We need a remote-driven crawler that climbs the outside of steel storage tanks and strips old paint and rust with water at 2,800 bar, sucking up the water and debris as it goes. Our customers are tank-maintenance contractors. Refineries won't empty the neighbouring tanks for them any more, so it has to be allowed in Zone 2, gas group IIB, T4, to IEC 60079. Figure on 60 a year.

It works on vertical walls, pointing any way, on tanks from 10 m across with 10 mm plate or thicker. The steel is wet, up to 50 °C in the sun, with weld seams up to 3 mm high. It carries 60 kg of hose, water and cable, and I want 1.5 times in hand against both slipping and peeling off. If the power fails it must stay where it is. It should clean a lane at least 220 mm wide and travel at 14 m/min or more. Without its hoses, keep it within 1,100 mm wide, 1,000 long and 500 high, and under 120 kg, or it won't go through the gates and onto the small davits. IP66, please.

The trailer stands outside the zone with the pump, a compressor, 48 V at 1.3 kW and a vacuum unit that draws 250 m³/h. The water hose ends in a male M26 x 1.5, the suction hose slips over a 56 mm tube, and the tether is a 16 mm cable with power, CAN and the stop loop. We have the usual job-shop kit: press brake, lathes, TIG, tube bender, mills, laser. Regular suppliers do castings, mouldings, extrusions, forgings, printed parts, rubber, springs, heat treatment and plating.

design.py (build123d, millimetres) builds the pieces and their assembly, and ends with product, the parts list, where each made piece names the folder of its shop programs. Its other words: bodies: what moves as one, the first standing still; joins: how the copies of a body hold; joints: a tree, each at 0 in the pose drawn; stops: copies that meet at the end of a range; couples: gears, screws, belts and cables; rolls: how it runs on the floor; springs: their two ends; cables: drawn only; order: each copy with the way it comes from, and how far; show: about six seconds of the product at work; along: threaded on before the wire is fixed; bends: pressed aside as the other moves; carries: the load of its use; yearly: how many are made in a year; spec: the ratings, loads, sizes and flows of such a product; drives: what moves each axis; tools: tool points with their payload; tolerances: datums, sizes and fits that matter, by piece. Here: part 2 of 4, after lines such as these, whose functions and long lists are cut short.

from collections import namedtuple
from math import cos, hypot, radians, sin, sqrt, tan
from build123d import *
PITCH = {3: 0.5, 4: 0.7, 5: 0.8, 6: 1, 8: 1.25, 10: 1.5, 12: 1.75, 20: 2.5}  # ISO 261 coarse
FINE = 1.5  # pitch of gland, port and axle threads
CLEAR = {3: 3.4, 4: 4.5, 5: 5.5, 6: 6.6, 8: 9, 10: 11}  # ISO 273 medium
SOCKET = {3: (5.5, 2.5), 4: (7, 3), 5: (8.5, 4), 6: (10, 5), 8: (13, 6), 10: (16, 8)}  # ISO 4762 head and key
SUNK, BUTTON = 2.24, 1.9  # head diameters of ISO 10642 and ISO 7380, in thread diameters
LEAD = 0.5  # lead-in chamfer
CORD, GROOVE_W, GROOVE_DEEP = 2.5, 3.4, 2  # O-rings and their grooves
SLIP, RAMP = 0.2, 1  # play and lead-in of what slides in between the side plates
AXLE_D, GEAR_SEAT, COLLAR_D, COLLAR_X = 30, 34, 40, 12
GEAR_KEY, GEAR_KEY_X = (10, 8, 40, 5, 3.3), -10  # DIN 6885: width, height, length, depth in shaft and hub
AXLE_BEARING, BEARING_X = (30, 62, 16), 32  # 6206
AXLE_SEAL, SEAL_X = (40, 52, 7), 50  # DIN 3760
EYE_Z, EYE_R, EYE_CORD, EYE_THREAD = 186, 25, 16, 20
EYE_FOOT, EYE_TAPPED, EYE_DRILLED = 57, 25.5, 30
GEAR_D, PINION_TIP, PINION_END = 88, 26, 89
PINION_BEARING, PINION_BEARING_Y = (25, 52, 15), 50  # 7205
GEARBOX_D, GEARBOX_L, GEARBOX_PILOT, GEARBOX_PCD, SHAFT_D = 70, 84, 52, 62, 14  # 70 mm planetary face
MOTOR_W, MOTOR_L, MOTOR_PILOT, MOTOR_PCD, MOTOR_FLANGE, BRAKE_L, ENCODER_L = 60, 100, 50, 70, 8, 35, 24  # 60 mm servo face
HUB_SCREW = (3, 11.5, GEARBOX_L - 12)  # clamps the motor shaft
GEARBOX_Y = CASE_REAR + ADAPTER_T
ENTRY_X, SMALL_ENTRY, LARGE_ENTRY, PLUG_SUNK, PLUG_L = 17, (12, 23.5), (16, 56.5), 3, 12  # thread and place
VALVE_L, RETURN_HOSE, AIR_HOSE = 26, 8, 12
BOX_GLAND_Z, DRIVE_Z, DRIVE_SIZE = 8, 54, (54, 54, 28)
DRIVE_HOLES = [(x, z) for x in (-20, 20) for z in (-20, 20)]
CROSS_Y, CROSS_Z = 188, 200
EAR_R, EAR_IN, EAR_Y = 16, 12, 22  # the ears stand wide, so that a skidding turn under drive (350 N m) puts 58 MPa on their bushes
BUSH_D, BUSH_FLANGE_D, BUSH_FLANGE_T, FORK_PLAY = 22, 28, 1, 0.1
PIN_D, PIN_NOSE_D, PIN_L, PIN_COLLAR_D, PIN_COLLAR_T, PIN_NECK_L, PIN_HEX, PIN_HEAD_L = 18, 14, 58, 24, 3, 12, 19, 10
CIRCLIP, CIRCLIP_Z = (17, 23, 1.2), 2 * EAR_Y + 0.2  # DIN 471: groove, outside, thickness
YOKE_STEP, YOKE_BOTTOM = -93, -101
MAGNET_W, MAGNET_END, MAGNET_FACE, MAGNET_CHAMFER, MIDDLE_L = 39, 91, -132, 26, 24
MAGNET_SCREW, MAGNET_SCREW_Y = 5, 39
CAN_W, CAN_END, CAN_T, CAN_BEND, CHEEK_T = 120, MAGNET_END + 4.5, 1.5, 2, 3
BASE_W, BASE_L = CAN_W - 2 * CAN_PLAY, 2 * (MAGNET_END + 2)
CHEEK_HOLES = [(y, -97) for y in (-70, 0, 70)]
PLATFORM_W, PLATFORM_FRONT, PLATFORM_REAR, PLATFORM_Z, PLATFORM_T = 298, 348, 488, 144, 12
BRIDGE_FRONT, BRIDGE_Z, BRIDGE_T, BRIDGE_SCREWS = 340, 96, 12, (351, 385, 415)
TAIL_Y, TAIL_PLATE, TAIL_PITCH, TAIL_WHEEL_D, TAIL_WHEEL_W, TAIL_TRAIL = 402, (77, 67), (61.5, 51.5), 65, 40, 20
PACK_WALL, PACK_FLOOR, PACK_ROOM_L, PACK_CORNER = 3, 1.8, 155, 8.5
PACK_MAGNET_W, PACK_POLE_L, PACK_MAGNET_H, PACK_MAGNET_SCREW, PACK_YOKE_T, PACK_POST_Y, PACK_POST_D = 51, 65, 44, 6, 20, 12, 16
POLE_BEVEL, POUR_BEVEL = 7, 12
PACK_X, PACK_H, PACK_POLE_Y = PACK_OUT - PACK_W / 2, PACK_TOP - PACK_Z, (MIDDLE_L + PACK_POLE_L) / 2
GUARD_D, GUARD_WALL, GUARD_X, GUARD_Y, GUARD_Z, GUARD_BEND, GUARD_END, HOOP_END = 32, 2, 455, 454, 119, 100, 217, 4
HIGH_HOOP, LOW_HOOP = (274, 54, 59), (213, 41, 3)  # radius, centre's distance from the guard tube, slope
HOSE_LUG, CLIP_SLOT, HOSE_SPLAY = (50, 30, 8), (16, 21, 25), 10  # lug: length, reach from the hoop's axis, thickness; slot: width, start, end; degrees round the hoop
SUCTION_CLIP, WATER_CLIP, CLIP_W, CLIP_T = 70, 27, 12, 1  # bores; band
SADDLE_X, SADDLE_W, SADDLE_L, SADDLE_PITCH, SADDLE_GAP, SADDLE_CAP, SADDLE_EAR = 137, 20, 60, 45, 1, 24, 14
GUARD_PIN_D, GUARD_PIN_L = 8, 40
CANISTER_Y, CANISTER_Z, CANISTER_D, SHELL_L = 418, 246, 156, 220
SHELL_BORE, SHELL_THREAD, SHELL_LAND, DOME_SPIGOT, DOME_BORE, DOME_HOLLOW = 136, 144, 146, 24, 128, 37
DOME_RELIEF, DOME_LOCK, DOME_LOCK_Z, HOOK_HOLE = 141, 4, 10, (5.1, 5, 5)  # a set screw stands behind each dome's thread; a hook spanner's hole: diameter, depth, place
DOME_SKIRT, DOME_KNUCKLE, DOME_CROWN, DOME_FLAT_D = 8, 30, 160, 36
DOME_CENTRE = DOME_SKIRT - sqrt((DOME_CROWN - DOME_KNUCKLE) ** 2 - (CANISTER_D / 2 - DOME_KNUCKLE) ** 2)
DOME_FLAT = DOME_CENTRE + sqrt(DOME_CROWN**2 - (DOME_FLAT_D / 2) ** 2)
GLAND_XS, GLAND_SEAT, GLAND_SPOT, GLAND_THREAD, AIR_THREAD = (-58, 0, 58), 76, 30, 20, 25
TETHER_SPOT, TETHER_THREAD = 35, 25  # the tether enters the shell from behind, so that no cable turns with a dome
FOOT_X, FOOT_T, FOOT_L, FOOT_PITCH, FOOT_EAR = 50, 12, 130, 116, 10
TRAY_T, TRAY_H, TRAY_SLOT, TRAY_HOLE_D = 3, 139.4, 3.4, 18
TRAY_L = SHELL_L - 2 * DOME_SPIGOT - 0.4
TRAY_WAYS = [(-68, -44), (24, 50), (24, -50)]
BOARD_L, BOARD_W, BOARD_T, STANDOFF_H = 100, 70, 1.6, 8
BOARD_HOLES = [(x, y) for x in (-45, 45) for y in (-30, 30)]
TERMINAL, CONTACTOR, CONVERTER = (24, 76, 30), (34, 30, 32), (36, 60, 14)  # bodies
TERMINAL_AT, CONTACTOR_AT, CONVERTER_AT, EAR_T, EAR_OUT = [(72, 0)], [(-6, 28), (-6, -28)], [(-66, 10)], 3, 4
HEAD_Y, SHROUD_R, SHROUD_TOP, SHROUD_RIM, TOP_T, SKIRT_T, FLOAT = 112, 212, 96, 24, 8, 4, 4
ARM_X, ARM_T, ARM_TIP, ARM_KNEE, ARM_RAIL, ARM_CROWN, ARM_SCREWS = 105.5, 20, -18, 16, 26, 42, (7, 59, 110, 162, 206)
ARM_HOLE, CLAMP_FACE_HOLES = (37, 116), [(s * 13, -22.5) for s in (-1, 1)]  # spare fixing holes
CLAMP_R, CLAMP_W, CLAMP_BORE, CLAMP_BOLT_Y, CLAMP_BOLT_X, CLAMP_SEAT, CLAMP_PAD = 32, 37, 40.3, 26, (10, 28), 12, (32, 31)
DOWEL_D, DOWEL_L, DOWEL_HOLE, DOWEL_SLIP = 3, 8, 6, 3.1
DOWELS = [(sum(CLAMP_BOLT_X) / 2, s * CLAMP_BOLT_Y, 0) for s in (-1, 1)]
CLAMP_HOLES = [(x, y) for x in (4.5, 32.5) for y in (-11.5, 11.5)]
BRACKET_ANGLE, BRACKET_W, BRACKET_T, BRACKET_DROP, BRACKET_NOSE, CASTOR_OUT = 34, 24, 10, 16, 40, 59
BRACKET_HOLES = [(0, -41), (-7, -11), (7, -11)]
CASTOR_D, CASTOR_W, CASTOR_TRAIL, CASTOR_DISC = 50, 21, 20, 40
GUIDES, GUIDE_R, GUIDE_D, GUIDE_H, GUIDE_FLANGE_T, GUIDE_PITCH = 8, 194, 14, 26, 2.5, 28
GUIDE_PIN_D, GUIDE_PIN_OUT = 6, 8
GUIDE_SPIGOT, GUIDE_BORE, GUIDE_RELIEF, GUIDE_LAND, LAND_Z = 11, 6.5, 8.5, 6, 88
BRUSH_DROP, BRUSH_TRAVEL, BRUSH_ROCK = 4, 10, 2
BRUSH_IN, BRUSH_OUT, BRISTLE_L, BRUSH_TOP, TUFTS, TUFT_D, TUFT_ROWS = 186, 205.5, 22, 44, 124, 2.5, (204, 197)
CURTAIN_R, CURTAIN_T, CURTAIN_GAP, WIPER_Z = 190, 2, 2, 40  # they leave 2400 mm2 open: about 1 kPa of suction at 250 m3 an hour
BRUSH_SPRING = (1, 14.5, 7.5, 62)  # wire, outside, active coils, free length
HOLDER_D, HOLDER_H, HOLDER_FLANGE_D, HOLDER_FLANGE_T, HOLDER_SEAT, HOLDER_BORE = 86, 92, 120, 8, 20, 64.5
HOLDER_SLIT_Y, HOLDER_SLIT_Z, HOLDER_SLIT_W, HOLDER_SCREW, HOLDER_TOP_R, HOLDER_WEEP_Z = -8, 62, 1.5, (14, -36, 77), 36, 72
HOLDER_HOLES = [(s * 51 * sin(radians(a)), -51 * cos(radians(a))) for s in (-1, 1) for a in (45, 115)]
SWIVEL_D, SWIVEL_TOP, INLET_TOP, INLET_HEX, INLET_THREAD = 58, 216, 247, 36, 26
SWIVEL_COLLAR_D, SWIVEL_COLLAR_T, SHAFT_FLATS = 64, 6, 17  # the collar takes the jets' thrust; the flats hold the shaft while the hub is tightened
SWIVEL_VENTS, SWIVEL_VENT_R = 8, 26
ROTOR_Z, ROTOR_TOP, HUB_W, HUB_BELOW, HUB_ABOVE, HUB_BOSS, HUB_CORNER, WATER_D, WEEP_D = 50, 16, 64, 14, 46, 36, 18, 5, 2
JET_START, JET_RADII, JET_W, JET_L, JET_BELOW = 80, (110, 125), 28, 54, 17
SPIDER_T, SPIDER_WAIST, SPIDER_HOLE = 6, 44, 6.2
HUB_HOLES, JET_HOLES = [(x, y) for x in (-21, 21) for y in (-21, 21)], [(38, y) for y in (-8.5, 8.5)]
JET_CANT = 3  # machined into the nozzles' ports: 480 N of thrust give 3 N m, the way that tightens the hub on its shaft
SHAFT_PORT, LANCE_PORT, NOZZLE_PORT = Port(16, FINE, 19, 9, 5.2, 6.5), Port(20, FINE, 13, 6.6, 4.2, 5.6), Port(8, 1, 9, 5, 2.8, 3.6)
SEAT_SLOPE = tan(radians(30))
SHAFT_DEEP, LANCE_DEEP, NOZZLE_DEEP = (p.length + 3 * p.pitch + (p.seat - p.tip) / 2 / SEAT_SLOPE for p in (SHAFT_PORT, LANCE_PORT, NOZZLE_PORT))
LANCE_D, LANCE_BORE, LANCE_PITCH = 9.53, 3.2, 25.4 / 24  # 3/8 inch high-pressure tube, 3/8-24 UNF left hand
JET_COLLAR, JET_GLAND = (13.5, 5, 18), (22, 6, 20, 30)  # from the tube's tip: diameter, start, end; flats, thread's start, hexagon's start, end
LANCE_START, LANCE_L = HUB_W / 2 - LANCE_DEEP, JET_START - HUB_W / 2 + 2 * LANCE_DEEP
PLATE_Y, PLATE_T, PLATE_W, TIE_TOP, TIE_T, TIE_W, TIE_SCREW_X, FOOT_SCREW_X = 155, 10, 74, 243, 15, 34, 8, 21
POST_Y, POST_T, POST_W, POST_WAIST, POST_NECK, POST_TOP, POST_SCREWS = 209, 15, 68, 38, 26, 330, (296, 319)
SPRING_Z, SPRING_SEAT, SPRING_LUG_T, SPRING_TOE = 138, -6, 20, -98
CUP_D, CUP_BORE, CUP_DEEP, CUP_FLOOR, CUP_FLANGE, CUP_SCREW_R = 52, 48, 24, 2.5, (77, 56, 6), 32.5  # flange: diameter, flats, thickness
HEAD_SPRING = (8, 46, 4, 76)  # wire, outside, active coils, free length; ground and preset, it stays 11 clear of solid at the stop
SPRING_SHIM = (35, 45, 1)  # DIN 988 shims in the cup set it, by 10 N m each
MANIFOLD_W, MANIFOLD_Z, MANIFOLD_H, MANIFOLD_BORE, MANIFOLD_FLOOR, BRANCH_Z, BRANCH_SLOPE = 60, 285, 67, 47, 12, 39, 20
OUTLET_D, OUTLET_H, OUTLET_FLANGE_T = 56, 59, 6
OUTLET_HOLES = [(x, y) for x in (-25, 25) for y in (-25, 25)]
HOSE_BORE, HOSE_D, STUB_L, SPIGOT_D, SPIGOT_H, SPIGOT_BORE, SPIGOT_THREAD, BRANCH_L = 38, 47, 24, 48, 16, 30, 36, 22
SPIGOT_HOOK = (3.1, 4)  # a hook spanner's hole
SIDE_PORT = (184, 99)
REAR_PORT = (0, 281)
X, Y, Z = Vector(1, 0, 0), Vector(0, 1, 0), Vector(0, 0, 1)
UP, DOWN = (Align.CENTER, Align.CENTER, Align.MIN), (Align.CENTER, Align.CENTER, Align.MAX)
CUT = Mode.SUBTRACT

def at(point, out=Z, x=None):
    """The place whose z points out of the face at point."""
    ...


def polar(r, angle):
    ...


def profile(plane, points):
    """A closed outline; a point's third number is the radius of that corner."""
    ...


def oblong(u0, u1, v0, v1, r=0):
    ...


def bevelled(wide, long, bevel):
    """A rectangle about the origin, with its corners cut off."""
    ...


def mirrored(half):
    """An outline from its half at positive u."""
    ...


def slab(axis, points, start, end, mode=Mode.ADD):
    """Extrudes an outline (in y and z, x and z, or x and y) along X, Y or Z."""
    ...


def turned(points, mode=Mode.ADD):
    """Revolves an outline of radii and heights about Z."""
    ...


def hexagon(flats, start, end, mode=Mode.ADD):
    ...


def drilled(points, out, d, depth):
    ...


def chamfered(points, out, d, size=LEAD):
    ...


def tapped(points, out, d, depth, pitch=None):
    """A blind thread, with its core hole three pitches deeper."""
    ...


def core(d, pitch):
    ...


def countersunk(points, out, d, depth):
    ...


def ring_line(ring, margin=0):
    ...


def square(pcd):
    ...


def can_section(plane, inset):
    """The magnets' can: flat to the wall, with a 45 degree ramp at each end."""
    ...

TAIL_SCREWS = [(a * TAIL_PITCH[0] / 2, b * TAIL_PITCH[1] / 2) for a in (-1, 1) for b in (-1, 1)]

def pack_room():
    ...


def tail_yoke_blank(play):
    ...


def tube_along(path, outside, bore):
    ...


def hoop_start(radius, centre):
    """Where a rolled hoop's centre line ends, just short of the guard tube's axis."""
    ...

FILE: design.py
def make_hoop(radius, centre, legs):
    x, y = (radius, centre) if legs else hoop_start(radius, centre)
    with BuildPart() as hoop:
        with BuildLine() as path:
            ThreePointArc((x, y), (0, centre + radius), (-x, y))
            for s in (-1, 1) if legs else ():
                Line((s * x, y), (s * x, HOOP_END))
        tube_along(path.wire(), GUARD_D, GUARD_D - 2 * GUARD_WALL)
        drilled([(GUARD_X, 0, 0)], X, GUARD_D, 2 * GUARD_X)  # coped to the guard tube
    return hoop.part


def make_high_hoop():
    return make_hoop(*HIGH_HOOP[:2], legs=False)


def make_low_hoop():
    return make_hoop(*LOW_HOOP[:2], legs=True)


def make_hose_lug(bore):
    (long, reach, thick), (slot, start, end) = HOSE_LUG, CLIP_SLOT
    with BuildPart() as lug:  # a hose's clip is welded into its hollowed end, so that it can't get lost; the slot takes a spare
        slab(X, mirrored([(13, 8), (long / 2, start - 1), (long / 2, reach, 6)]), -thick / 2, thick / 2)
        drilled([(thick, 0, 0)], X, GUARD_D + 0.05, 2 * thick)  # coped to the hoop, with play for its curve
        slab(X, oblong(-slot / 2, slot / 2, start, end, 1.5), -thick, thick, CUT)
        drilled([(0, long, reach + bore / 2)], Y, bore + 2 * CLIP_T, 2 * long)
    return lug.part


def make_suction_lug():
    return make_hose_lug(SUCTION_CLIP)


def make_water_lug():
    return make_hose_lug(WATER_CLIP)


def make_guard_half(back, hole):
    height = back[-1][1]
    with BuildPart() as half:
        slab(X, mirrored([(SADDLE_L / 2, SADDLE_GAP / 2), *back]), -SADDLE_W / 2, SADDLE_W / 2)
        drilled([(SADDLE_W, 0, 0)], X, GUARD_D, 2 * SADDLE_W)
        drilled([(0, s * SADDLE_PITCH / 2, height) for s in (-1, 1)], Z, hole, height)
        drilled([(0, 0, 0)], -Z, GUARD_PIN_D + 0.1, (GUARD_PIN_L + SADDLE_GAP) / 2)
    return half.part


def make_guard_saddle():
    return make_guard_half([(SADDLE_L / 2, PLATFORM_Z - GUARD_Z)], CLEAR[6])


def make_guard_cap():
    return make_guard_half([(SADDLE_L / 2, SADDLE_EAR), (17, SADDLE_EAR, 3.5), (10, SADDLE_CAP, 10)], 6)


def shell_outline():
    land, thread, half = SHELL_LAND / 2, SHELL_THREAD / 2, SHELL_L / 2
    end = [(CANISTER_D / 2, half - 0.3), (CANISTER_D / 2 - 0.3, half), (land + LEAD, half), (land, half - 1.2), (land, half - 8), (thread, half - 8), (thread, half - 26), (thread + 0.3, half - 26),
           (thread + 0.3, half - 31), (SHELL_BORE / 2, half - 31)]
    return end + [(r, -z) for r, z in reversed(end)]


def make_canister_shell():
    with BuildPart() as shell:
        turned(shell_outline())
        slab(Z, oblong(-TRAY_H / 2 - 0.2, TRAY_H / 2 + 0.2, -TRAY_SLOT / 2, TRAY_SLOT / 2), -SHELL_L, SHELL_L, CUT)  # guides of the tray
        for s, places, spot, d in ((1, GLAND_XS, GLAND_SPOT, GLAND_THREAD), (-1, GLAND_XS[::2], GLAND_SPOT, GLAND_THREAD), (-1, GLAND_XS[1:2], TETHER_SPOT, TETHER_THREAD)):
            drilled([(0, s * CANISTER_D / 2, z) for z in places], Y * s, spot, CANISTER_D / 2 - GLAND_SEAT)
            drilled([(0, s * CANISTER_D / 2, z) for z in places], Y * s, d, CANISTER_D / 4)
        for s in (-1, 1):
            drilled([(0, -CANISTER_D / 2, s * (SHELL_L / 2 - DOME_LOCK_Z))], -Y, DOME_LOCK, CANISTER_D / 4)
    return shell.part


def make_dome(entry=False):
    r, land, thread, groove, inside = CANISTER_D / 2, SHELL_LAND / 2 - 0.04, SHELL_THREAD / 2, SHELL_LAND / 2 - GROOVE_DEEP, DOME_BORE / 2
    ratio = DOME_CROWN / (DOME_CROWN - DOME_KNUCKLE)
    knee = ((r - DOME_KNUCKLE) * ratio, DOME_CENTRE + (DOME_SKIRT - DOME_CENTRE) * ratio)
    tip = (DOME_FLAT_D / 2, DOME_FLAT) if entry else (0, DOME_CENTRE + DOME_CROWN)
    with BuildPart() as dome:
        with BuildSketch(Plane.XZ):
            with BuildLine():
                Polyline(tip, *[(0, DOME_FLAT)] * entry, (0, DOME_HOLLOW), (24, DOME_HOLLOW), (52, 28), (inside, 14), (inside, LEAD - DOME_SPIGOT), (inside + LEAD, -DOME_SPIGOT), (thread - 1.4, -DOME_SPIGOT), (thread, 1.4 - DOME_SPIGOT),
                         (thread, -12), (DOME_RELIEF / 2, -12), (DOME_RELIEF / 2, -7.8), (land, -7.8), (land, -6), (groove, -6), (groove, GROOVE_W - 6), (land, GROOVE_W - 6), (land, 0), (r, 0), (r, DOME_SKIRT))
                RadiusArc((r, DOME_SKIRT), knee, -DOME_KNUCKLE)
                RadiusArc(knee, tip, -DOME_CROWN)
            make_face()
        revolve(axis=Axis.Z)
        drilled([(r, 0, HOOK_HOLE[2])], X, *HOOK_HOLE[:2])  # the thread goes in with anti-seize paste
        if entry:
            drilled([(0, 0, DOME_FLAT)], Z, AIR_THREAD, DOME_FLAT)
    return dome.part


def make_entry_dome():
    return make_dome(entry=True)


def make_canister_foot():
    under = PLATFORM_Z + PLATFORM_T - CANISTER_Z
    with BuildPart() as foot:
        slab(X, mirrored([(FOOT_L / 2, under), (FOOT_L / 2, under + FOOT_EAR, 2), (45, under + FOOT_EAR, 5), (45, under + 27)]), -FOOT_T / 2, FOOT_T / 2)
        drilled([(FOOT_T, 0, 0)], X, CANISTER_D, 2 * FOOT_T)
        drilled([(0, s * FOOT_PITCH / 2, under) for s in (-1, 1)], -Z, 6, FOOT_EAR)
    return foot.part


TRAY_SCREWS = [(x, z + s * (size[1] / 2 + EAR_OUT)) for size, spots in ((TERMINAL, TERMINAL_AT), (CONTACTOR, CONTACTOR_AT), (CONVERTER, CONVERTER_AT)) for x, z in spots for s in (-1, 1)]


def make_tray():
    with BuildPart() as tray:
        slab(Y, oblong(-TRAY_L / 2, TRAY_L / 2, -TRAY_H / 2, TRAY_H / 2, 1.5), -TRAY_T / 2, TRAY_T / 2)
        drilled([(x, TRAY_T / 2, z) for x, z in TRAY_WAYS], Y, TRAY_HOLE_D, TRAY_T)
        drilled([(x, TRAY_T / 2, z) for x, z in TRAY_SCREWS + BOARD_HOLES], Y, 3, TRAY_T)
    return tray.part


def make_controller_board():
    with BuildPart() as board:
        slab(Z, oblong(-BOARD_L / 2, BOARD_L / 2, -BOARD_W / 2, BOARD_W / 2), 0, BOARD_T)
        drilled([(*p, BOARD_T) for p in BOARD_HOLES], Z, 3.2, BOARD_T)
    return board.part


# ================================================================ blasting head
SHROUD_AT = Pos(0, HEAD_Y, SHROUD_TOP)
GUIDE_AT = [Rot(0, 0, 360 / GUIDES * (k + 0.5)) * Pos(0, GUIDE_R, 0) for k in range(GUIDES)]
BRACKET_AT = [Rot(0, 0, 180 + s * BRACKET_ANGLE) * Pos(0, SHROUD_R, 0) for s in (-1, 1)]
GUIDE_SCREWS = [g * Pos(s * GUIDE_PITCH / 2, 0, 0) for g in GUIDE_AT for s in (-1, 1)]
BRACKET_SCREWS = [b * Pos(*p, 0) for b in BRACKET_AT for p in BRACKET_HOLES]
ARM_HOLES = [(s * (ARM_X + ARM_T / 2), y - HEAD_Y) for s in (-1, 1) for y in ARM_SCREWS]
UPRIGHT_HOLES = [(s * FOOT_SCREW_X, y - HEAD_Y) for y in (PLATE_Y + PLATE_T / 2, POST_Y + POST_T / 2) for s in (-1, 1)]
PORTS = [(x, y - HEAD_Y) for x, y in ((-SIDE_PORT[0], SIDE_PORT[1]), SIDE_PORT, REAR_PORT)]


def make_shroud_top():
    with BuildPart() as top:
        Cylinder(SHROUD_R - SKIRT_T, TOP_T, align=DOWN)
        drilled([(0, 0, 0)], Z, HOLDER_BORE, TOP_T)
        drilled([(*p, 0) for p in PORTS], Z, SPIGOT_THREAD, TOP_T)
        drilled([(*p, 0) for p in HOLDER_HOLES], Z, 6, TOP_T)
        drilled([(*p, 0) for p in ARM_HOLES + UPRIGHT_HOLES], Z, CLEAR[6], TOP_T)
        drilled([g.position for g in GUIDE_AT], Z, GUIDE_SPIGOT + 0.3, TOP_T)
        drilled([g.position for g in GUIDE_SCREWS], Z, 3, TOP_T)
        drilled([b.position for b in BRACKET_SCREWS], Z, 4, TOP_T)
    return top.part


def make_shroud_skirt():
    with BuildPart() as skirt:
        turned(oblong(SHROUD_R - SKIRT_T, SHROUD_R, 0, SHROUD_TOP - SHROUD_RIM))
    return skirt.part


def make_arm():
    foot, tip, knee = SHROUD_TOP - CROSS_Z, ARM_TIP - CROSS_Y, ARM_KNEE - CROSS_Y
    sill, holes = foot + ARM_RAIL, [y - CROSS_Y for y in ARM_SCREWS]
    with BuildPart() as arm:
        slab(X, [(tip, foot), (ARM_CROWN, foot), (ARM_CROWN, -12, 4), (0, -12), (0, -1), (-ARM_CROWN, -1), (knee, sill + 1), (tip, sill + 1)], -ARM_T / 2, ARM_T / 2)
        drilled([(ARM_T, 0, 0)], X, 2 * CLAMP_R, 2 * ARM_T)
        slab(X, [(-130, sill, 3), (-57, sill, 5), (-57, -35, 5)], -ARM_T, ARM_T, CUT)
        slab(X, oblong(-43, 30, sill, -ARM_CROWN, 6), -ARM_T, ARM_T, CUT)
        drilled([(0, y, foot) for y in holes], -Z, 6, 15)
        drilled([(0, y, foot) for y in holes], -Z, core(6, PITCH[6]), ARM_RAIL + 1)
        drilled([(0, holes[1], 0)], Z, 11, -sill)
        chamfered([(0, holes[0], sill + 1)], Z, core(6, PITCH[6]), 2.5)
        drilled([(0, s * CLAMP_BOLT_Y, 0) for s in (-1, 1)], Z, CLEAR[5], 23)
        tapped([(0, s * CLAMP_BOLT_Y, 0) for s in (-1, 1)], Z, 5, 35.5)
        drilled([(ARM_T / 2, ARM_HOLE[0] - CROSS_Y, ARM_HOLE[1] - CROSS_Z)], X, CLEAR[4], ARM_T)
    return arm.part


def clamp_half(side):
    with Locations(at((0, 0, 0), X)):
        Cylinder(CLAMP_R, CLAMP_W, align=UP)
    slab(X, oblong(-CLAMP_R, CLAMP_R, 0, -side * CLAMP_R), 0, CLAMP_W, CUT)


def make_clamp_base():
    with BuildPart() as base:
        clamp_half(-1)
        drilled([(CLAMP_W, 0, 0)], X, CLAMP_BORE, CLAMP_W)
        for x, d in zip(CLAMP_BOLT_X, (CLEAR[5], 5)):
            drilled([(x, s * CLAMP_BOLT_Y, 0) for s in (-1, 1)], Z, d, CLAMP_R)
        drilled(DOWELS, Z, DOWEL_D, DOWEL_HOLE)
        tapped([(0, *p) for p in CLAMP_FACE_HOLES], -X, 4, 8)
    return base.part


def make_clamp_cap():
    wide, top = CLAMP_PAD
    with BuildPart() as cap:
        clamp_half(1)
        slab(X, oblong(-wide / 2, wide / 2, 0, top), 0, CLAMP_W)
        slab(X, oblong(-wide / 2, wide / 2, top, 2 * top), 0, CLAMP_W, CUT)
        fillet([edge for edge in cap.edges().filter_by(Axis.X) if abs(abs(edge.center().Y) - wide / 2) < 0.01 and 1 < edge.center().Z < top - 1], 4.5)
        drilled([(CLAMP_W, 0, 0)], X, CLAMP_BORE, CLAMP_W)
        bolts = [(x, s * CLAMP_BOLT_Y, top) for x in CLAMP_BOLT_X for s in (-1, 1)]
        drilled(bolts, Z, CLEAR[5], top)
        drilled(bolts, Z, 9.5, top - CLAMP_SEAT)
        drilled([(CLAMP_W / 2, 0, top)], Z, 6, top)
        tapped([(*p, top) for p in CLAMP_HOLES], Z, 4, 6)
        drilled(DOWELS, -Z, DOWEL_SLIP, DOWEL_HOLE)
    return cap.part


def make_castor_bracket():
    half, end, tip = BRACKET_W / 2, CASTOR_OUT + BRACKET_W / 2, BRACKET_HOLES[0][1] - 8
    with BuildPart() as bracket:
        slab(X, [(tip, 0), (2, 0), (2, -BRACKET_DROP), (end, -BRACKET_DROP), (end, BRACKET_T - BRACKET_DROP), (BRACKET_NOSE, BRACKET_T - BRACKET_DROP), (BRACKET_NOSE, BRACKET_T), (tip, BRACKET_T)], -half, half)
        slab(Z, mirrored([(5, tip, 4), (half, -18, 30), (half, end, 8)]), -BRACKET_DROP, BRACKET_T, Mode.INTERSECT)
        countersunk([(*p, BRACKET_T) for p in BRACKET_HOLES], Z, 4, BRACKET_T)
        drilled([(0, CASTOR_OUT, 0)], Z, 10, BRACKET_DROP)
    return bracket.part


def guide_outline():
    bore, spigot, low, flange = GUIDE_RELIEF / 2, GUIDE_SPIGOT / 2, BRUSH_TOP + BRUSH_TRAVEL - SHROUD_TOP, GUIDE_PITCH / 2 + 5
    upper, lower = (LAND_Z - SHROUD_TOP + s * GUIDE_LAND / 2 for s in (1, -1))
    return [(bore, low), (spigot - 0.3, low), (spigot, low + 0.3), (spigot, 0), (flange, 0), (flange, GUIDE_FLANGE_T), (GUIDE_D / 2, GUIDE_FLANGE_T), (GUIDE_D / 2, GUIDE_H - LEAD), (GUIDE_D / 2 - LEAD, GUIDE_H),
            (bore, GUIDE_H), (bore, upper), (GUIDE_BORE / 2, upper), (GUIDE_BORE / 2, lower), (bore, lower)]


def make_pin_guide():
    with BuildPart() as guide:
        turned(guide_outline())
        slab(Z, oblong(-GUIDE_PITCH, GUIDE_PITCH, -GUIDE_D / 2 - LEAD, GUIDE_D / 2 + LEAD), -SHROUD_TOP, GUIDE_H, Mode.INTERSECT)
        drilled([(s * GUIDE_PITCH / 2, 0, GUIDE_FLANGE_T) for s in (-1, 1)], Z, CLEAR[3], GUIDE_FLANGE_T)
    return guide.part


PIN_TOP, PIN_CLIP = (SHROUD_TOP + GUIDE_H + rise - BRUSH_TOP for rise in (GUIDE_PIN_OUT, BRUSH_DROP))


def brush_pin_outline():
    """M4 at its foot, a DIN 6799 groove at its head."""
    r = GUIDE_PIN_D / 2
    return [(0, -10), (1.5, -10), (2, -9.5), (2, -1.5), (1.5, -1.5), (1.5, 0), (r, 0), (r, PIN_CLIP), (2.5, PIN_CLIP), (2.5, PIN_CLIP + 0.75), (r, PIN_CLIP + 0.75), (r, PIN_TOP - LEAD), (r - LEAD, PIN_TOP), (0, PIN_TOP)]


def make_brush_pin():
    with BuildPart() as pin:
        turned(brush_pin_outline())
        drilled([(GUIDE_PIN_D / 2, 0, 4)], X, 2.1, GUIDE_PIN_D)
    return pin.part


def make_spring(spring, fitted):
    with BuildPart() as coil:
        turned(oblong(spring[1] / 2 - spring[0], spring[1] / 2, 0, fitted))
    return coil.part


BRUSH_SPRING_L, HEAD_SPRING_L = SHROUD_TOP - TOP_T - BRUSH_TOP, POST_Y + POST_T + CUP_DEEP - SPRING_SHIM[2] - CROSS_Y - SPRING_SEAT


def make_brush_spring():
    return make_spring(BRUSH_SPRING, BRUSH_SPRING_L)


def make_head_spring():
    return make_spring(HEAD_SPRING, HEAD_SPRING_L)


def cup_outline():
    r, bore, top, flange, thick = CUP_D / 2, CUP_BORE / 2, CUP_DEEP + CUP_FLOOR, CUP_FLANGE[0] / 2, CUP_FLANGE[2]
    return [(0, CUP_DEEP), (bore, CUP_DEEP), (bore, LEAD - POST_T), (bore + LEAD, -POST_T), (r - 1, -POST_T), (r, 1 - POST_T), (r, 0), (flange, 0), (flange, thick), (r, thick), (r, top - 1), (r - 1, top), (0, top)]


def make_spring_cup():
    across, flats, thick = CUP_FLANGE
    with BuildPart() as cup:  # its two screws draw it home in the post, which loads the head's spring
        turned(cup_outline())
        slab(Z, oblong(-flats / 2, flats / 2, -across, across), -POST_T, CUP_DEEP + CUP_FLOOR, Mode.INTERSECT)
        drilled([(0, s * CUP_SCREW_R, thick) for s in (-1, 1)], Z, CLEAR[6], thick)
    return cup.part


def holder_outline():
    r, bore = HOLDER_D / 2, SWIVEL_D / 2
    return [(HOLDER_BORE / 2, 0), (HOLDER_FLANGE_D / 2, 0), (HOLDER_FLANGE_D / 2, HOLDER_FLANGE_T - LEAD), (HOLDER_FLANGE_D / 2 - LEAD, HOLDER_FLANGE_T), (r, HOLDER_FLANGE_T), (r, HOLDER_H - LEAD), (r - LEAD, HOLDER_H),
            (bore + LEAD, HOLDER_H), (bore, HOLDER_H - LEAD), (bore, HOLDER_SEAT + LEAD), (bore + LEAD, HOLDER_SEAT), (HOLDER_BORE / 2, HOLDER_SEAT)]

def make_swivel_housing():
    r, (seat, y, z) = HOLDER_D / 2, HOLDER_SCREW
    with BuildPart() as housing:
        turned(holder_outline())
        slab(Z, oblong(-HOLDER_D, HOLDER_D, PLATE_Y - HEAD_Y, HOLDER_D), 0, HOLDER_FLANGE_T, CUT)
        slab(Z, oblong(-r, r, -r, HOLDER_SLIT_Y), HOLDER_SLIT_Z, HOLDER_SLIT_Z + HOLDER_SLIT_W, CUT)
        slab(Z, oblong(-HOLDER_SLIT_W / 2, HOLDER_SLIT_W / 2, -r, 0), HOLDER_SLIT_Z, HOLDER_H, CUT)
        drilled([(r, y, z)], X, 12.5, r - seat)
        drilled([(r, y, z)], X, CLEAR[6], r)
        drilled([(0, y, z)], X, 6, r)
        drilled([(r, 0, HOLDER_WEEP_Z)], X, 12.5, r)  # shows the swivel's weep hole
        drilled([(*p, HOLDER_FLANGE_T) for p in HOLDER_HOLES], Z, CLEAR[6], HOLDER_FLANGE_T)
        tapped([(*p, HOLDER_H) for p in square(2 * HOLDER_TOP_R)], Z, 6, 5)
    return housing.part


HUB_PORTS = [Rot(0, 0, 90 * k) for k in range(4)]


def water_port(point, out, port, depth, vent, wall):
    """A thread, the coned seat behind it, the water's way, and a weep hole between thread and seat, so that a leak shows and can't load the thread."""
    tapped([point], out, port.thread, port.length, port.pitch)
    drilled([point], out, port.bore, depth)
    with Locations(at(Vector(point) - out * (port.length + 3 * port.pitch), out)):
        Cone(port.bore / 2, port.seat / 2, (port.seat - port.bore) / 2 / SEAT_SLOPE, align=DOWN, mode=CUT)
    drilled([Vector(point) - out * (port.length + 1.5 * port.pitch) + vent * wall], vent, WEEP_D, wall)


def nose(port, bore, neck, length, tip):
    """The coned end that a thread draws into its seat."""
    return [(d / 2, tip + z) for d, z in ((bore, 0), (port.tip, 0), (neck, (neck - port.tip) / 2 / SEAT_SLOPE), (neck, length), (port.thread, length + (port.thread - neck) / 2))]


def make_rotor_hub():
    half = HUB_W / 2
    with BuildPart() as hub:
        slab(Z, oblong(-half, half, -half, half, HUB_CORNER), -HUB_BELOW, ROTOR_TOP)
        Cylinder(HUB_BOSS / 2, HUB_ABOVE, align=UP)
        water_port(Z * HUB_ABOVE, Z, SHAFT_PORT, HUB_ABOVE + 4, X, HUB_BOSS / 2)
        for out in (X, Y, -X, -Y):
            water_port(out * half, out, LANCE_PORT, half, -Z, HUB_BELOW)
        tapped([(*p, ROTOR_TOP) for p in HUB_HOLES], Z, 5, 8)
    return hub.part


JET_WAY = Vector(0, -sin(radians(JET_CANT)), -cos(radians(JET_CANT)))
NOZZLE_SEATS = [X * (r - JET_START) + JET_WAY * JET_BELOW for r in JET_RADII]


def make_nozzle_holder():
    with BuildPart() as holder:
        slab(Z, oblong(0, JET_L, -JET_W / 2, JET_W / 2, 2), -JET_BELOW - 2, ROTOR_TOP)
        split(bisect_by=Plane(JET_WAY * JET_BELOW, z_dir=-JET_WAY))
        water_port((0, 0, 0), -X, LANCE_PORT, JET_RADII[1] - JET_START + 3, JET_WAY, JET_BELOW)
        for seat in NOZZLE_SEATS:
            water_port(seat, JET_WAY, NOZZLE_PORT, JET_BELOW, Y, JET_W)
        tapped([(*p, ROTOR_TOP) for p in JET_HOLES], Z, 5, 8)
    return holder.part


SPIDER_SCREWS = [port * Pos(JET_START + x, y, 0) for port in HUB_PORTS for x, y in JET_HOLES]


def make_rotor_spider():
    tip, half = JET_START + JET_L, JET_W / 2
    arm = [(SPIDER_WAIST, -half, 10), (tip, -half, 3), (tip, half, 3), (SPIDER_WAIST, half, 10)]
    with BuildPart() as spider:  # screwed flat on hub and holders, it keeps their cant and takes the jets' thrust off the cones
        slab(Z, [(*tuple((port * Pos(x, y, 0)).position)[:2], r) for port in HUB_PORTS for x, y, r in arm], 0, SPIDER_T)
        drilled([(0, 0, SPIDER_T)], Z, HUB_BOSS + 0.4, SPIDER_T)
        drilled([(*p, SPIDER_T) for p in HUB_HOLES], Z, CLEAR[5], SPIDER_T)
        drilled([p.position + Z * SPIDER_T for p in SPIDER_SCREWS], Z, SPIDER_HOLE, SPIDER_T)
    return spider.part


def make_head_plate():
    top = TIE_TOP - SHROUD_TOP
    with BuildPart() as plate:
        slab(Y, oblong(-PLATE_W / 2, PLATE_W / 2, 0, top, 1), 0, PLATE_T)
        countersunk([(s * TIE_SCREW_X, 0, top - TIE_T / 2) for s in (-1, 1)], -Y, 4, PLATE_T)
        tapped([(s * FOOT_SCREW_X, PLATE_T / 2, 0) for s in (-1, 1)], -Z, 6, 14)
    return plate.part


def make_head_tie():
    length = POST_Y - PLATE_Y - PLATE_T
    with BuildPart() as tie:
        slab(Z, oblong(-TIE_W / 2, TIE_W / 2, 0, length), -TIE_T / 2, TIE_T / 2)
        for y, out in ((0, -Y), (length, Y)):
            tapped([(s * TIE_SCREW_X, y, 0) for s in (-1, 1)], out, 4, 12)
    return tie.part


def make_manifold_post():
    shoulder, tie = MANIFOLD_Z - SHROUD_TOP, TIE_TOP - SHROUD_TOP
    with BuildPart() as post:
        slab(Y, mirrored([(POST_W / 2, 0), (POST_W / 2, tie - 50, 40), (POST_WAIST / 2, tie + 12, 40), (POST_WAIST / 2, shoulder), (POST_NECK / 2 - 0.05, shoulder), (POST_NECK / 2 - 0.05, POST_TOP - SHROUD_TOP, 1)]), 0, POST_T)
        slab(Y, oblong(-6, 6, tie + 4, shoulder + 4, 3), 0, POST_T, CUT)
        drilled([(0, POST_T, SPRING_Z - SHROUD_TOP)], Y, CUP_D + 0.5, POST_T)
        drilled([(0, POST_T, SPRING_Z - SHROUD_TOP + s * CUP_SCREW_R) for s in (-1, 1)], Y, 6, POST_T)
        countersunk([(s * TIE_SCREW_X, POST_T, tie - TIE_T / 2) for s in (-1, 1)], Y, 4, POST_T)
        tapped([(s * FOOT_SCREW_X, POST_T / 2, 0) for s in (-1, 1)], -Z, 6, 14)
        drilled([(POST_NECK / 2, POST_T / 2, z - SHROUD_TOP) for z in POST_SCREWS], X, 4, POST_NECK)
    return post.part


def make_manifold():
    half, ears = MANIFOLD_W / 2, POST_TOP - MANIFOLD_Z
    with BuildPart() as manifold:
        slab(Z, oblong(-half, half, -half, half, 2), 0, MANIFOLD_H)
        for s in (-1, 1):
            slab(Z, oblong(s * POST_NECK / 2, s * POST_WAIST / 2, -half - POST_T, -half), 0, ears)
            countersunk([(s * POST_WAIST / 2, -half - POST_T / 2, z - MANIFOLD_Z) for z in POST_SCREWS], X * s, 4, POST_WAIST / 2)
        drilled([(0, 0, MANIFOLD_H)], Z, MANIFOLD_BORE, MANIFOLD_H - MANIFOLD_FLOOR)
        drilled([(0, 0, 0)], -Z, SPIGOT_THREAD, MANIFOLD_FLOOR)
        drilled([(half, 0, BRANCH_Z)], X, SPIGOT_BORE + 1, MANIFOLD_W)
        tapped([(*p, MANIFOLD_H) for p in OUTLET_HOLES], Z, 3, 8)
    return manifold.part


def outlet_outline():
    bore, r, corner = MANIFOLD_BORE / 2, OUTLET_D / 2, MANIFOLD_W / sqrt(2)
    return [(bore, 0), (corner, 0), (corner, OUTLET_FLANGE_T), (r, OUTLET_FLANGE_T), (r, OUTLET_H - LEAD), (r - LEAD, OUTLET_H), (bore + LEAD, OUTLET_H), (bore, OUTLET_H - LEAD)]


def make_outlet():
    half = MANIFOLD_W / 2
    with BuildPart() as outlet:
        turned(outlet_outline())
        slab(Z, oblong(-half, half, -half, half, 2), 0, OUTLET_H, Mode.INTERSECT)
        countersunk([(*p, OUTLET_FLANGE_T) for p in OUTLET_HOLES], Z, 3, OUTLET_FLANGE_T)
    return outlet.part


def stub(z):
    """The barbed end that a 38 mm hose is pushed on."""
    r, barb = HOSE_BORE / 2, z + STUB_L - 8
    return [(SPIGOT_D / 2, z), (r + 0.25, z), (r + 0.25, barb), (r + 1, barb), (r + 1, barb + 1), (r - 0.5, z + STUB_L), (SPIGOT_BORE / 2, z + STUB_L)]


def branch_outline():
    return [(SPIGOT_BORE / 2, -SPIGOT_D / 4), (SPIGOT_D / 2, -SPIGOT_D / 4)] + stub(BRANCH_L)


def make_branch():
    rise = SPIGOT_D * tan(radians(BRANCH_SLOPE))
    with BuildPart() as branch:
        turned(branch_outline())
        slab(Y, [(-SPIGOT_D, -rise), (SPIGOT_D, rise), (SPIGOT_D, -SPIGOT_D), (-SPIGOT_D, -SPIGOT_D)], -SPIGOT_D, SPIGOT_D, CUT)
    return branch.part


def make_spigot():
    r = SPIGOT_THREAD / 2
    with BuildPart() as spigot:
        turned([(SPIGOT_BORE / 2, -TOP_T), (r - 1, -TOP_T), (r, 1 - TOP_T), (r, -2 * FINE), (r - 1.1, -2 * FINE), (r - 1.1, 0), (SPIGOT_D / 2, 0)] + stub(SPIGOT_H))
        drilled([(0, -SPIGOT_D / 2, SPIGOT_H / 2)], -Y, *SPIGOT_HOOK)
    return spigot.part


# ================================================================ bought parts
def make_screw(d, length, head="socket"):
    """ISO 4762 socket, ISO 7380 button or ISO 10642 countersunk screw."""
    r, (wide, key) = d / 2, SOCKET[d]
    shank = [(0, -length), (0.8 * r, -length), (r, 0.2 * r - length)]
    outline, top = {"socket": ([(r, 0), (wide / 2, 0), (wide / 2, 0.9 * d), (wide / 2 - 0.1 * d, d), (0, d)], d),
                    "button": ([(r, 0), (BUTTON * r, 0), (BUTTON * r, 0.08 * d), (1.35 * r, 0.42 * d), (0.76 * r, 0.55 * d), (0, 0.55 * d)], 0.55 * d),
                    "sunk": ([(r, r - SUNK * r), (SUNK * r, 0), (0, 0)], 0)}[head]
    with BuildPart() as screw:
        turned(shank + outline)
        hexagon(key if head == "socket" else 0.63 * d, top - (0.55 if head == "socket" else 0.35) * d, top, CUT)
    return screw.part


def make_set_screw(d, length):
    """ISO 4026."""
    with BuildPart() as screw:
        turned([(0, -length), (0.38 * d, -length), (d / 2, 0.12 * d - length), (d / 2, 0), (0, 0)])
        hexagon(d / 2, -0.55 * d, 0, CUT)
    return screw.part


def make_nut(d, flats, height):
    corner = flats / sqrt(3)
    with BuildPart() as nut:
        edge = (corner - flats / 2) * 0.8
        turned([(d / 2, 0), (flats / 2, 0), (corner + 0.1, edge), (corner + 0.1, height - edge), (flats / 2, height), (d / 2, height)])
        hexagon(flats, 0, height, Mode.INTERSECT)
    return nut.part


def make_bearing_ring(size, outer):
    bore, outside, width = size
    race = (bore + 0.31 * (outside - bore)) / 2
    with BuildPart() as ring:  # the row of balls goes with the outer ring
        track = [(race + 0.05 * outer + r, width * k) for r, k in ((0, 0.25), (-1.5, 0.4), (-1.5, 0.6), (0, 0.75))]
        rim, land = outside / 2, outside / 2 - 5
        turned(track + ([(race + 0.05, width - 0.4), (land, width - 0.4), (land, width), (rim, width), (rim, 0), (land, 0), (land, 0.4), (race + 0.05, 0.4)] if outer
                        else [(race, width), (bore / 2, width), (bore / 2, 0), (race, 0)]))
    return ring.part


def make_shaft_seal():
    r, outside, width = AXLE_SEAL[0] / 2, AXLE_SEAL[1] / 2, AXLE_SEAL[2]
    with BuildPart() as seal:
        turned([(outside, 0), (outside, width), (r + 1.5, width), (r + 1.5, width - 2), (r, 2), (r + 1.6, 0.4), (r + 2.6, 0.4), (r + 2.6, width - 2), (outside - 2.2, width - 2), (outside - 2.2, 0)])
    return seal.part


def make_o_ring(groove):
    with BuildPart() as ring:
        Torus(groove / 2 + CORD / 2, CORD / 2)
    return ring.part


def make_laid_ring(line):
    """An O-ring as it lies in a four-sided groove."""
    path = profile(Plane.XY, ring_line(line)).wire()
    with BuildPart() as ring:
        with BuildSketch(Plane(path @ 0, z_dir=path % 0)) as cord:
            Circle(CORD / 2)
        sweep(cord.sketch, path=path)
    return ring.part


def make_tilt_bush():
    bore, outside, length = PIN_D / 2 + 0.02, BUSH_D / 2 + 0.015, EAR_Y - EAR_IN
    with BuildPart() as bush:
        turned([(bore, -BUSH_FLANGE_T), (BUSH_FLANGE_D / 2, -BUSH_FLANGE_T), (BUSH_FLANGE_D / 2, 0), (outside, 0), (outside, length - 1), (outside - 0.3, length), (bore + 0.3, length), (bore, length - 0.3)])
    return bush.part


def make_circlip():
    groove, outside, thick = CIRCLIP
    with BuildPart() as clip:
        turned(oblong(groove / 2, outside / 2, 0, thick))
        slab(Z, oblong(0, outside, -1, 1), 0, thick, CUT)
    return clip.part


def make_key(key):
    with BuildPart() as bar:
        with BuildSketch():
            SlotOverall(key[2], key[0])
        extrude(amount=key[1])
    return bar.part


def make_hypoid_wheel():
    bore, r = GEAR_SEAT / 2, GEAR_D / 2
    with BuildPart() as gear:  # its teeth stand on the cone
        turned([(bore, -BEARING_X), (COLLAR_D / 2 - 0.5, -BEARING_X), (24, -28), (r, -28), (r, -14), (27, -9.5), (27, -16), (24, -16), (24, COLLAR_X), (bore, COLLAR_X)])
        slab(Z, oblong(0, bore + GEAR_KEY[4], -GEAR_KEY[0] / 2, GEAR_KEY[0] / 2), -BEARING_X, COLLAR_X, CUT)
    return gear.part


def make_hypoid_pinion():
    seat, socket = PINION_BEARING[0] / 2, GEARBOX_Y - 34
    with BuildPart() as pinion:
        turned([(0, PINION_TIP), (8.3, PINION_TIP), (12.8, 43), (12.8, 46), (16, 46), (16, PINION_BEARING_Y), (seat, PINION_BEARING_Y), (seat, PINION_END), (SHAFT_D / 2, PINION_END), (SHAFT_D / 2, socket), (0, socket)])
        slab(Z, oblong(0, SHAFT_D / 2 + 2.3, -2.5, 2.5), socket, PINION_END, CUT)
    return pinion.part


def make_lock_nut():
    with BuildPart() as nut:  # KMK 5
        turned([(PINION_BEARING[0] / 2, 0), (16, 0), (19, 1.7), (19, 9), (PINION_BEARING[0] / 2, 9)])
        with PolarLocations(19, 4):
            Box(4, 5, 18, mode=CUT)
    return nut.part


def make_gearbox_case():
    half = MOTOR_W / 2
    with BuildPart() as case:
        turned([(0, -3), (GEARBOX_PILOT / 2 - 0.01, -3), (GEARBOX_PILOT / 2 - 0.01, 0), (GEARBOX_D / 2, 0), (GEARBOX_D / 2, GEARBOX_L - 22), (0, GEARBOX_L - 22)])
        slab(Z, oblong(-half, half, -half, half, 5), GEARBOX_L - 22, GEARBOX_L)
        drilled([(0, 0, GEARBOX_L)], Z, MOTOR_PILOT, 3.5)
        turned([(0, -3), (8.55, -3), (8.55, 19.9), (24.5, 19.9), (24.5, GEARBOX_L / 2 - 0.4), (14.1, GEARBOX_L / 2 - 0.4), (14.1, GEARBOX_L - 20), (18, GEARBOX_L - 20), (18, GEARBOX_L), (0, GEARBOX_L)], CUT)
        drilled([(half, *HUB_SCREW[1:])], X, 8, half)
        drilled([(*p, 0) for p in square(GEARBOX_PCD)], -Z, 5, 12)
        drilled([(*p, GEARBOX_L) for p in square(MOTOR_PCD)], Z, 5, 12)
    return case.part


def make_gearbox_output():
    with BuildPart() as shaft:  # with the planet carrier
        turned([(0, -33), (SHAFT_D / 2 - 0.01, -33), (SHAFT_D / 2 - 0.01, -4), (8.5, -4), (8.5, 20), (24, 20), (24, GEARBOX_L / 2 - 0.5), (0, GEARBOX_L / 2 - 0.5)])
        slab(Z, oblong(0, SHAFT_D / 2 + 2, -2.5, 2.5), -31, -8)
    return shaft.part


def make_gearbox_input():
    seat, y, z = HUB_SCREW
    with BuildPart() as hub:  # a slit collar
        turned([(0, GEARBOX_L / 2), (14, GEARBOX_L / 2), (14, z - 7), (17, z - 7), (17, z + 6), (SHAFT_D / 2, z + 6), (SHAFT_D / 2, GEARBOX_L - 31), (0, GEARBOX_L - 31)])
        slab(Z, oblong(-0.5, 0.5, 0, 20), GEARBOX_L - 30, GEARBOX_L, CUT)
        for d, depth in ((7.6, 20 - seat), (CLEAR[4], 20), (4, 40)):
            drilled([(20, y, z)], X, d, depth)
    return hub.part


def make_servo_stator():
    half = MOTOR_W / 2
    with BuildPart() as stator:
        slab(Z, oblong(-half, half, -half, half, 5), 0, MOTOR_L)
        Cylinder(MOTOR_PILOT / 2 - 0.01, 3, align=DOWN)
        for x, y in square(2 * hypot(half, half)):
            slab(Z, oblong(x - 10.5, x + 10.5, y - 10.5, y + 10.5, 4), MOTOR_FLANGE, MOTOR_L, CUT)
        drilled([(*p, MOTOR_FLANGE) for p in square(MOTOR_PCD)], Z, CLEAR[5], MOTOR_FLANGE)
        turned([(0, -3), (SHAFT_D / 2 + 0.05, -3), (SHAFT_D / 2 + 0.05, 13.8), (16.5, 13.8), (16.5, MOTOR_L - 11.8), (SHAFT_D / 2 + 0.05, MOTOR_L - 11.8), (SHAFT_D / 2 + 0.05, MOTOR_L), (0, MOTOR_L)], CUT)
    return stator.part


def make_servo_rotor():
    r, disc = SHAFT_D / 2, MOTOR_L + 8
    with BuildPart() as rotor:  # magnets and brake disc on one shaft
        turned([(0, -30), (r, -30), (r, 14), (16, 14), (16, MOTOR_L - 12), (r, MOTOR_L - 12), (r, disc), (22, disc), (22, disc + 4), (4, disc + 4), (4, MOTOR_L + BRAKE_L + 12), (0, MOTOR_L + BRAKE_L + 12)])
    return rotor.part


def make_servo_brake():
    with BuildPart() as brake:
        turned([(SHAFT_D / 2 + 1, 0), (28, 0), (28, BRAKE_L), (4.5, BRAKE_L), (4.5, 12.2), (23, 12.2), (23, 7.8), (SHAFT_D / 2 + 1, 7.8)])
    return brake.part


def make_servo_encoder():
    with BuildPart() as encoder:
        turned([(4.1, 0), (22, 0), (22, ENCODER_L, 3), (0, ENCODER_L), (0, 13), (4.1, 13)])
    return encoder.part


def make_servo_drive():
    wide, high, deep = DRIVE_SIZE
    with BuildPart() as drive:
        slab(Z, oblong(-wide / 2, wide / 2, -high / 2, high / 2, 3), 0, EAR_T + 1)
        slab(Z, oblong(-wide / 2 + 10, wide / 2 - 10, -high / 2, high / 2), EAR_T + 1, deep - 8)
        with Locations(*[(x, -high / 2 + 12, deep - 8) for x in (-12, 0, 12)], (0, high / 2 - 12, deep - 8)):
            Box(10, 14, 8, align=UP)  # keyed sockets: motor, brake, encoder, supply
        drilled([(*p, EAR_T + 1) for p in DRIVE_HOLES], Z, CLEAR[3], EAR_T + 1)
    return drive.part


def make_stopping_plug(d):
    with BuildPart() as plug:
        Cylinder(d / 2, PLUG_L, align=DOWN)
        hexagon(d / 2, -5, 0, CUT)
    return plug.part


def make_purge_valve():
    with BuildPart() as valve:  # the return hose is pushed into it; its collet and poppet stay undrawn
        Cylinder(LARGE_ENTRY[0] / 2, PLUG_L, align=DOWN)
        Cylinder(6.5, VALVE_L, align=DOWN)
        drilled([(0, 0, 0)], Z, RETURN_HOSE + SLIP, PLUG_L)
        hexagon(6, -PLUG_L - 4, -PLUG_L, CUT)
        drilled([(0, 0, -VALVE_L)], -Z, 9, 5)
    return valve.part


def make_relief_valve():
    with BuildPart() as valve:  # its poppet and spark barrier stay undrawn
        add(make_stopping_plug(LARGE_ENTRY[0]))
        drilled([(0, 0, -PLUG_L)], -Z, 9, 5)
    return valve.part


def make_gland(d, flats, bore):
    with BuildPart() as gland:
        turned([(0, -8), (d / 2, -8), (d / 2, 0), (flats / 2, 0), (flats / 2, 18), (flats / 2 - 3, 23), (0, 23)])
        hexagon(flats, 0, 4)
        hexagon(flats, 6, 18)
        drilled([(0, 0, 23)], Z, bore or 9, 31 if bore else 4)
    return gland.part


def make_eye_bolt():
    r, collar = EYE_THREAD / 2, -EYE_R - 11
    with BuildPart() as eye:
        Torus(EYE_R, EYE_CORD / 2, rotation=(0, 90, 0))
        turned([(0, EYE_FOOT - EYE_Z), (r - 1, EYE_FOOT - EYE_Z), (r, EYE_FOOT - EYE_Z + 1), (r, collar), (r + 3.5, collar), (r + 3.5, collar + 3), (r - 3, collar + 12), (0, collar + 12)])
    return eye.part


def end_magnet_outline():
    return [(MIDDLE_L / 2, MAGNET_FACE), (MAGNET_END - MAGNET_CHAMFER, MAGNET_FACE), (MAGNET_END, MAGNET_FACE + MAGNET_CHAMFER), (MAGNET_END, YOKE_BOTTOM), (MIDDLE_L / 2, YOKE_BOTTOM)]


def make_end_magnet():
    with BuildPart() as magnet:
        slab(X, end_magnet_outline(), -MAGNET_W / 2, MAGNET_W / 2)
        countersunk([(0, MAGNET_SCREW_Y, MAGNET_FACE)], -Z, MAGNET_SCREW, YOKE_BOTTOM - MAGNET_FACE)
    return magnet.part


def make_block_magnet(wide, long, high, screw):
    with BuildPart() as magnet:
        Box(wide, long, high, align=DOWN)
        countersunk([(0, 0, -high)], -Z, screw, high)
    return magnet.part


def tail_magnets_outline():
    return bevelled(PACK_MAGNET_W, MIDDLE_L + 2 * PACK_POLE_L, POLE_BEVEL)


def make_tail_end_magnet():
    with BuildPart() as magnet:
        slab(Z, tail_magnets_outline(), -PACK_MAGNET_H, 0)
        split(bisect_by=Plane(Y * MIDDLE_L / 2, z_dir=Y))
        countersunk([(0, PACK_POLE_Y, -PACK_MAGNET_H)], -Z, PACK_MAGNET_SCREW, PACK_MAGNET_H)
    return magnet.part


def make_magnet_potting():
    with BuildPart() as resin:  # it fills the can to the brim
        extrude(can_section(Plane.YZ, CAN_T), amount=CAN_W / 2, both=True)
        slab(X, oblong(-BASE_L / 2, BASE_L / 2, YOKE_BOTTOM, YOKE_STEP), -BASE_W / 2, BASE_W / 2, CUT)
        slab(X, mirrored(end_magnet_outline()[1:4]), -1.5 * MAGNET_W, 1.5 * MAGNET_W, CUT)
        drilled([(CAN_W / 2, *p) for p in CHEEK_HOLES], X, 3, CAN_W)
    return resin.part


def make_tail_potting():
    with BuildPart() as resin:  # poured under vacuum, it fills the case to the brim
        slab(Z, pack_room(), PACK_FLOOR + PACK_YOKE_T - PACK_H, PACK_YOKE_T)
        slab(Z, tail_magnets_outline(), -PACK_MAGNET_H, 0, CUT)
        add(tail_yoke_blank(0), mode=CUT)
    return resin.part


CASTOR_H = SHROUD_TOP - BRACKET_DROP


def make_castor_stem():
    with BuildPart() as stem:
        turned([(0, -14), (5, -14), (5, -4), (CASTOR_DISC / 2, -4), (CASTOR_DISC / 2, -1), (CASTOR_DISC / 2 - 1, 0), (5, 0), (5, 26), (4, 27), (0, 27)])
    return stem.part


def castor_fork(outline, wide, wheel_d, wheel_w, trail, height, pin_depth):
    axle = wheel_d / 2 - height
    slab(X, outline, -wide / 2, wide / 2)
    slab(X, oblong(-wheel_d * 2, wheel_d * 2, -height, axle + wheel_d / 2 + 2), -wheel_w / 2 - 0.5, wheel_w / 2 + 0.5, CUT)
    with Locations(at((0, trail, axle), X)):
        Cylinder(4, wide + 2)
    drilled([(0, 0, 0)], Z, 10.1, pin_depth)


def make_castor_fork():
    axle = CASTOR_D / 2 - CASTOR_H
    with BuildPart() as fork:
        castor_fork([(-11, -4.1), (13, -4.1), (13, -13, 2), (CASTOR_TRAIL + 13, -19), (CASTOR_TRAIL + 13, axle + 12, 10), (CASTOR_TRAIL + 6, axle - 9, 7), (CASTOR_TRAIL - 9, axle - 9, 8), (-11, -24, 15)],
                    27, CASTOR_D, CASTOR_W, CASTOR_TRAIL, CASTOR_H, 14.2)
    return fork.part


def make_castor_wheel(d, wide):
    with BuildPart() as wheel:
        turned([(4.05, -wide / 2), (d / 2, -wide / 2, 4), (d / 2, wide / 2, 4), (4.05, wide / 2)])
    return wheel.part


def make_tail_plate():
    wide, long = TAIL_PLATE
    with BuildPart() as plate:
        slab(Z, oblong(-wide / 2, wide / 2, -long / 2, long / 2, 5), -3, 0)
        turned([(0, -3), (25, -3), (25, -10), (5, -10), (5, -16), (0, -16)])
        drilled([(*p, 0) for p in TAIL_SCREWS], Z, CLEAR[6], 3)
    return plate.part


def make_tail_fork():
    axle = TAIL_WHEEL_D / 2 - BRIDGE_Z
    with BuildPart() as fork:
        castor_fork([(-21, -10.1), (21, -10.1), (TAIL_TRAIL + 12, axle + 8, 10), (TAIL_TRAIL + 12, axle - 12, 10), (TAIL_TRAIL - 12, axle - 12, 10), (-21, -24, 10)], TAIL_WHEEL_W + 8, TAIL_WHEEL_D, TAIL_WHEEL_W, TAIL_TRAIL, BRIDGE_Z, 16.2)
    return fork.part


def make_ring_brush():
    with BuildPart() as brush:
        turned(oblong(BRUSH_IN, BRUSH_OUT, BRISTLE_L, BRUSH_TOP))
        with Locations(*[polar(r, 360 / TUFTS * (k + row / 2)) for row, r in enumerate(TUFT_ROWS) for k in range(TUFTS)]):
            Cylinder(TUFT_D / 2, BRISTLE_L, align=UP)
        drilled([g.position + Z * BRUSH_TOP for g in GUIDE_AT], Z, 4, 13)
    return brush.part


def make_brush_wiper():
    skirt = SHROUD_R - SKIRT_T
    with BuildPart() as wiper:  # a lip that bears on the skirt
        turned([(BRUSH_OUT, WIPER_Z + 3), (BRUSH_OUT, WIPER_Z), (skirt + 0.2, WIPER_Z - 5), (skirt + 0.2, WIPER_Z - 2)])
    return wiper.part


def make_e_clip():
    with BuildPart() as clip:
        turned(oblong(2.5, 5.5, 0, 0.7))
        slab(Z, mirrored([(2.05, 0), (3, 6)]), 0, 0.7, CUT)
    return clip.part


def make_hose_clip(bore):
    with BuildPart() as clip:  # a band with its worm's housing
        turned(oblong(bore / 2, bore / 2 + CLIP_T, 0, CLIP_W))
        with Locations((0, -bore / 2 - CLIP_T / 2, CLIP_W / 2)):
            Box(14, 8, CLIP_W, align=(Align.CENTER, Align.MAX, Align.CENTER))
    return clip.part


SWIVEL_Z = SHROUD_TOP + HOLDER_SEAT - SWIVEL_COLLAR_T
SHAFT_TIP, SHAFT_NECK = (ROTOR_Z + HUB_ABOVE - SWIVEL_Z + rise for rise in (-SHAFT_DEEP, 3))
SWIVEL_L, SWIVEL_BEARING, SWIVEL_BEARING_Z = SWIVEL_TOP - SWIVEL_Z, (20, 47, 14), (6, 56)  # 7204


def make_swivel_body():
    r, room = SWIVEL_D / 2, SWIVEL_BEARING[1] / 2
    with BuildPart() as body:
        turned([(10.2, 0), (SWIVEL_COLLAR_D / 2, 0), (SWIVEL_COLLAR_D / 2, SWIVEL_COLLAR_T), (r, SWIVEL_COLLAR_T), (r, SWIVEL_L - 16), (r - 1, SWIVEL_L - 15), (r, SWIVEL_L - 14), (r, SWIVEL_L), (21, SWIVEL_L + 6), (14, SWIVEL_L + 6), (14, 80), (10.2, 80), (10.2, 72), (20, 72), (20, 70),
                (room, 70), (room, 56), (20, 56), (20, 54), (room, 54), (room, 22), (20, 22), (20, 20), (room, 20), (room, 6), (20, 6), (20, 4), (10.2, 4)])
        drilled([(r, 0, SHROUD_TOP + HOLDER_WEEP_Z - SWIVEL_Z + 4)], X, 3, 2)
        drilled([(*polar(SWIVEL_VENT_R, 360 / SWIVEL_VENTS * (k + 0.5)), SWIVEL_L + 6) for k in range(SWIVEL_VENTS)], Z, WEEP_D, 7)
    return body.part


def make_swivel_inlet():
    top = INLET_TOP - SWIVEL_Z
    with BuildPart() as inlet:
        turned([(WATER_D / 2, 96), (4.6, 96), (4.6, 92), (6.5, 92), (6.5, 86), (14, 86), (14, SWIVEL_L + 6), (INLET_HEX / 2, SWIVEL_L + 6), (INLET_HEX / 2, top - 1), (INLET_HEX / 2 - 1, top), (INLET_THREAD / 2, top), (INLET_THREAD / 2, top - 18), (WATER_D / 2, top - 22)])
        hexagon(INLET_HEX, SWIVEL_L + 6, top - 4)
        turned([(0, top), (INLET_THREAD / 2, top), (INLET_THREAD / 2, top - 18), (WATER_D / 2, top - 22), (WATER_D / 2, 96), (0, 96)], CUT)
        drilled([(0, -INLET_HEX / 2, top - 16)], -Y, WEEP_D, INLET_HEX / 2)
    return inlet.part


def make_ring(bore, outside, start, end):
    with BuildPart() as ring:
        turned(oblong(bore / 2, outside / 2, start, end))
    return ring.part


def make_swivel_shaft():
    with BuildPart() as shaft:  # with the magnets of the eddy-current brake
        turned(nose(SHAFT_PORT, WATER_D, 11, 7, SHAFT_TIP) + [(SHAFT_PORT.thread / 2, SHAFT_NECK), (10, SHAFT_NECK), (10, 20), (13, 20), (13, 23), (19, 23), (19, 53), (13, 53), (13, 56), (10, 56), (10, 78), (4.5, 78), (4.5, 95), (WATER_D / 2, 95)])
        for s in (-1, 1):
            slab(Z, oblong(s * SHAFT_FLATS / 2, s * SHAFT_FLATS, -10, 10), SHAFT_NECK, -1, CUT)
    return shaft.part


def make_jet_tube():
    with BuildPart() as tube:
        cone = [(LANCE_BORE / 2, 0), (LANCE_PORT.tip / 2, 0), (LANCE_D / 2, (LANCE_D - LANCE_PORT.tip) / 2 / SEAT_SLOPE)]
        turned(cone + [(r, LANCE_L - z) for r, z in reversed(cone)])
    return tube.part


def make_jet_gland():
    (flats, start, neck, end), (collar, _, shoulder) = JET_GLAND, JET_COLLAR
    with BuildPart() as gland:
        turned(oblong(0, LANCE_PORT.thread / 2, start, neck))
        hexagon(flats, neck, end)
        drilled([(0, 0, start)], -Z, collar + 0.2, shoulder - start)
        drilled([(0, 0, end)], Z, LANCE_D + 0.3, end)
    return gland.part


def make_nozzle():
    with BuildPart() as nozzle:  # its hexagon stays off the holder, so that the cone seals
        hexagon(10, 1, 6)
        turned([(0, -NOZZLE_DEEP)] + nose(NOZZLE_PORT, NOZZLE_PORT.bore, 6, 4, -NOZZLE_DEEP)[1:] + [(NOZZLE_PORT.thread / 2, 1), (0, 1)])
        drilled([(0, 0, 4)], Z, NOZZLE_PORT.bore, NOZZLE_DEEP + 4)
        drilled([(0, 0, 6)], Z, 0.45, 2)
    return nozzle.part
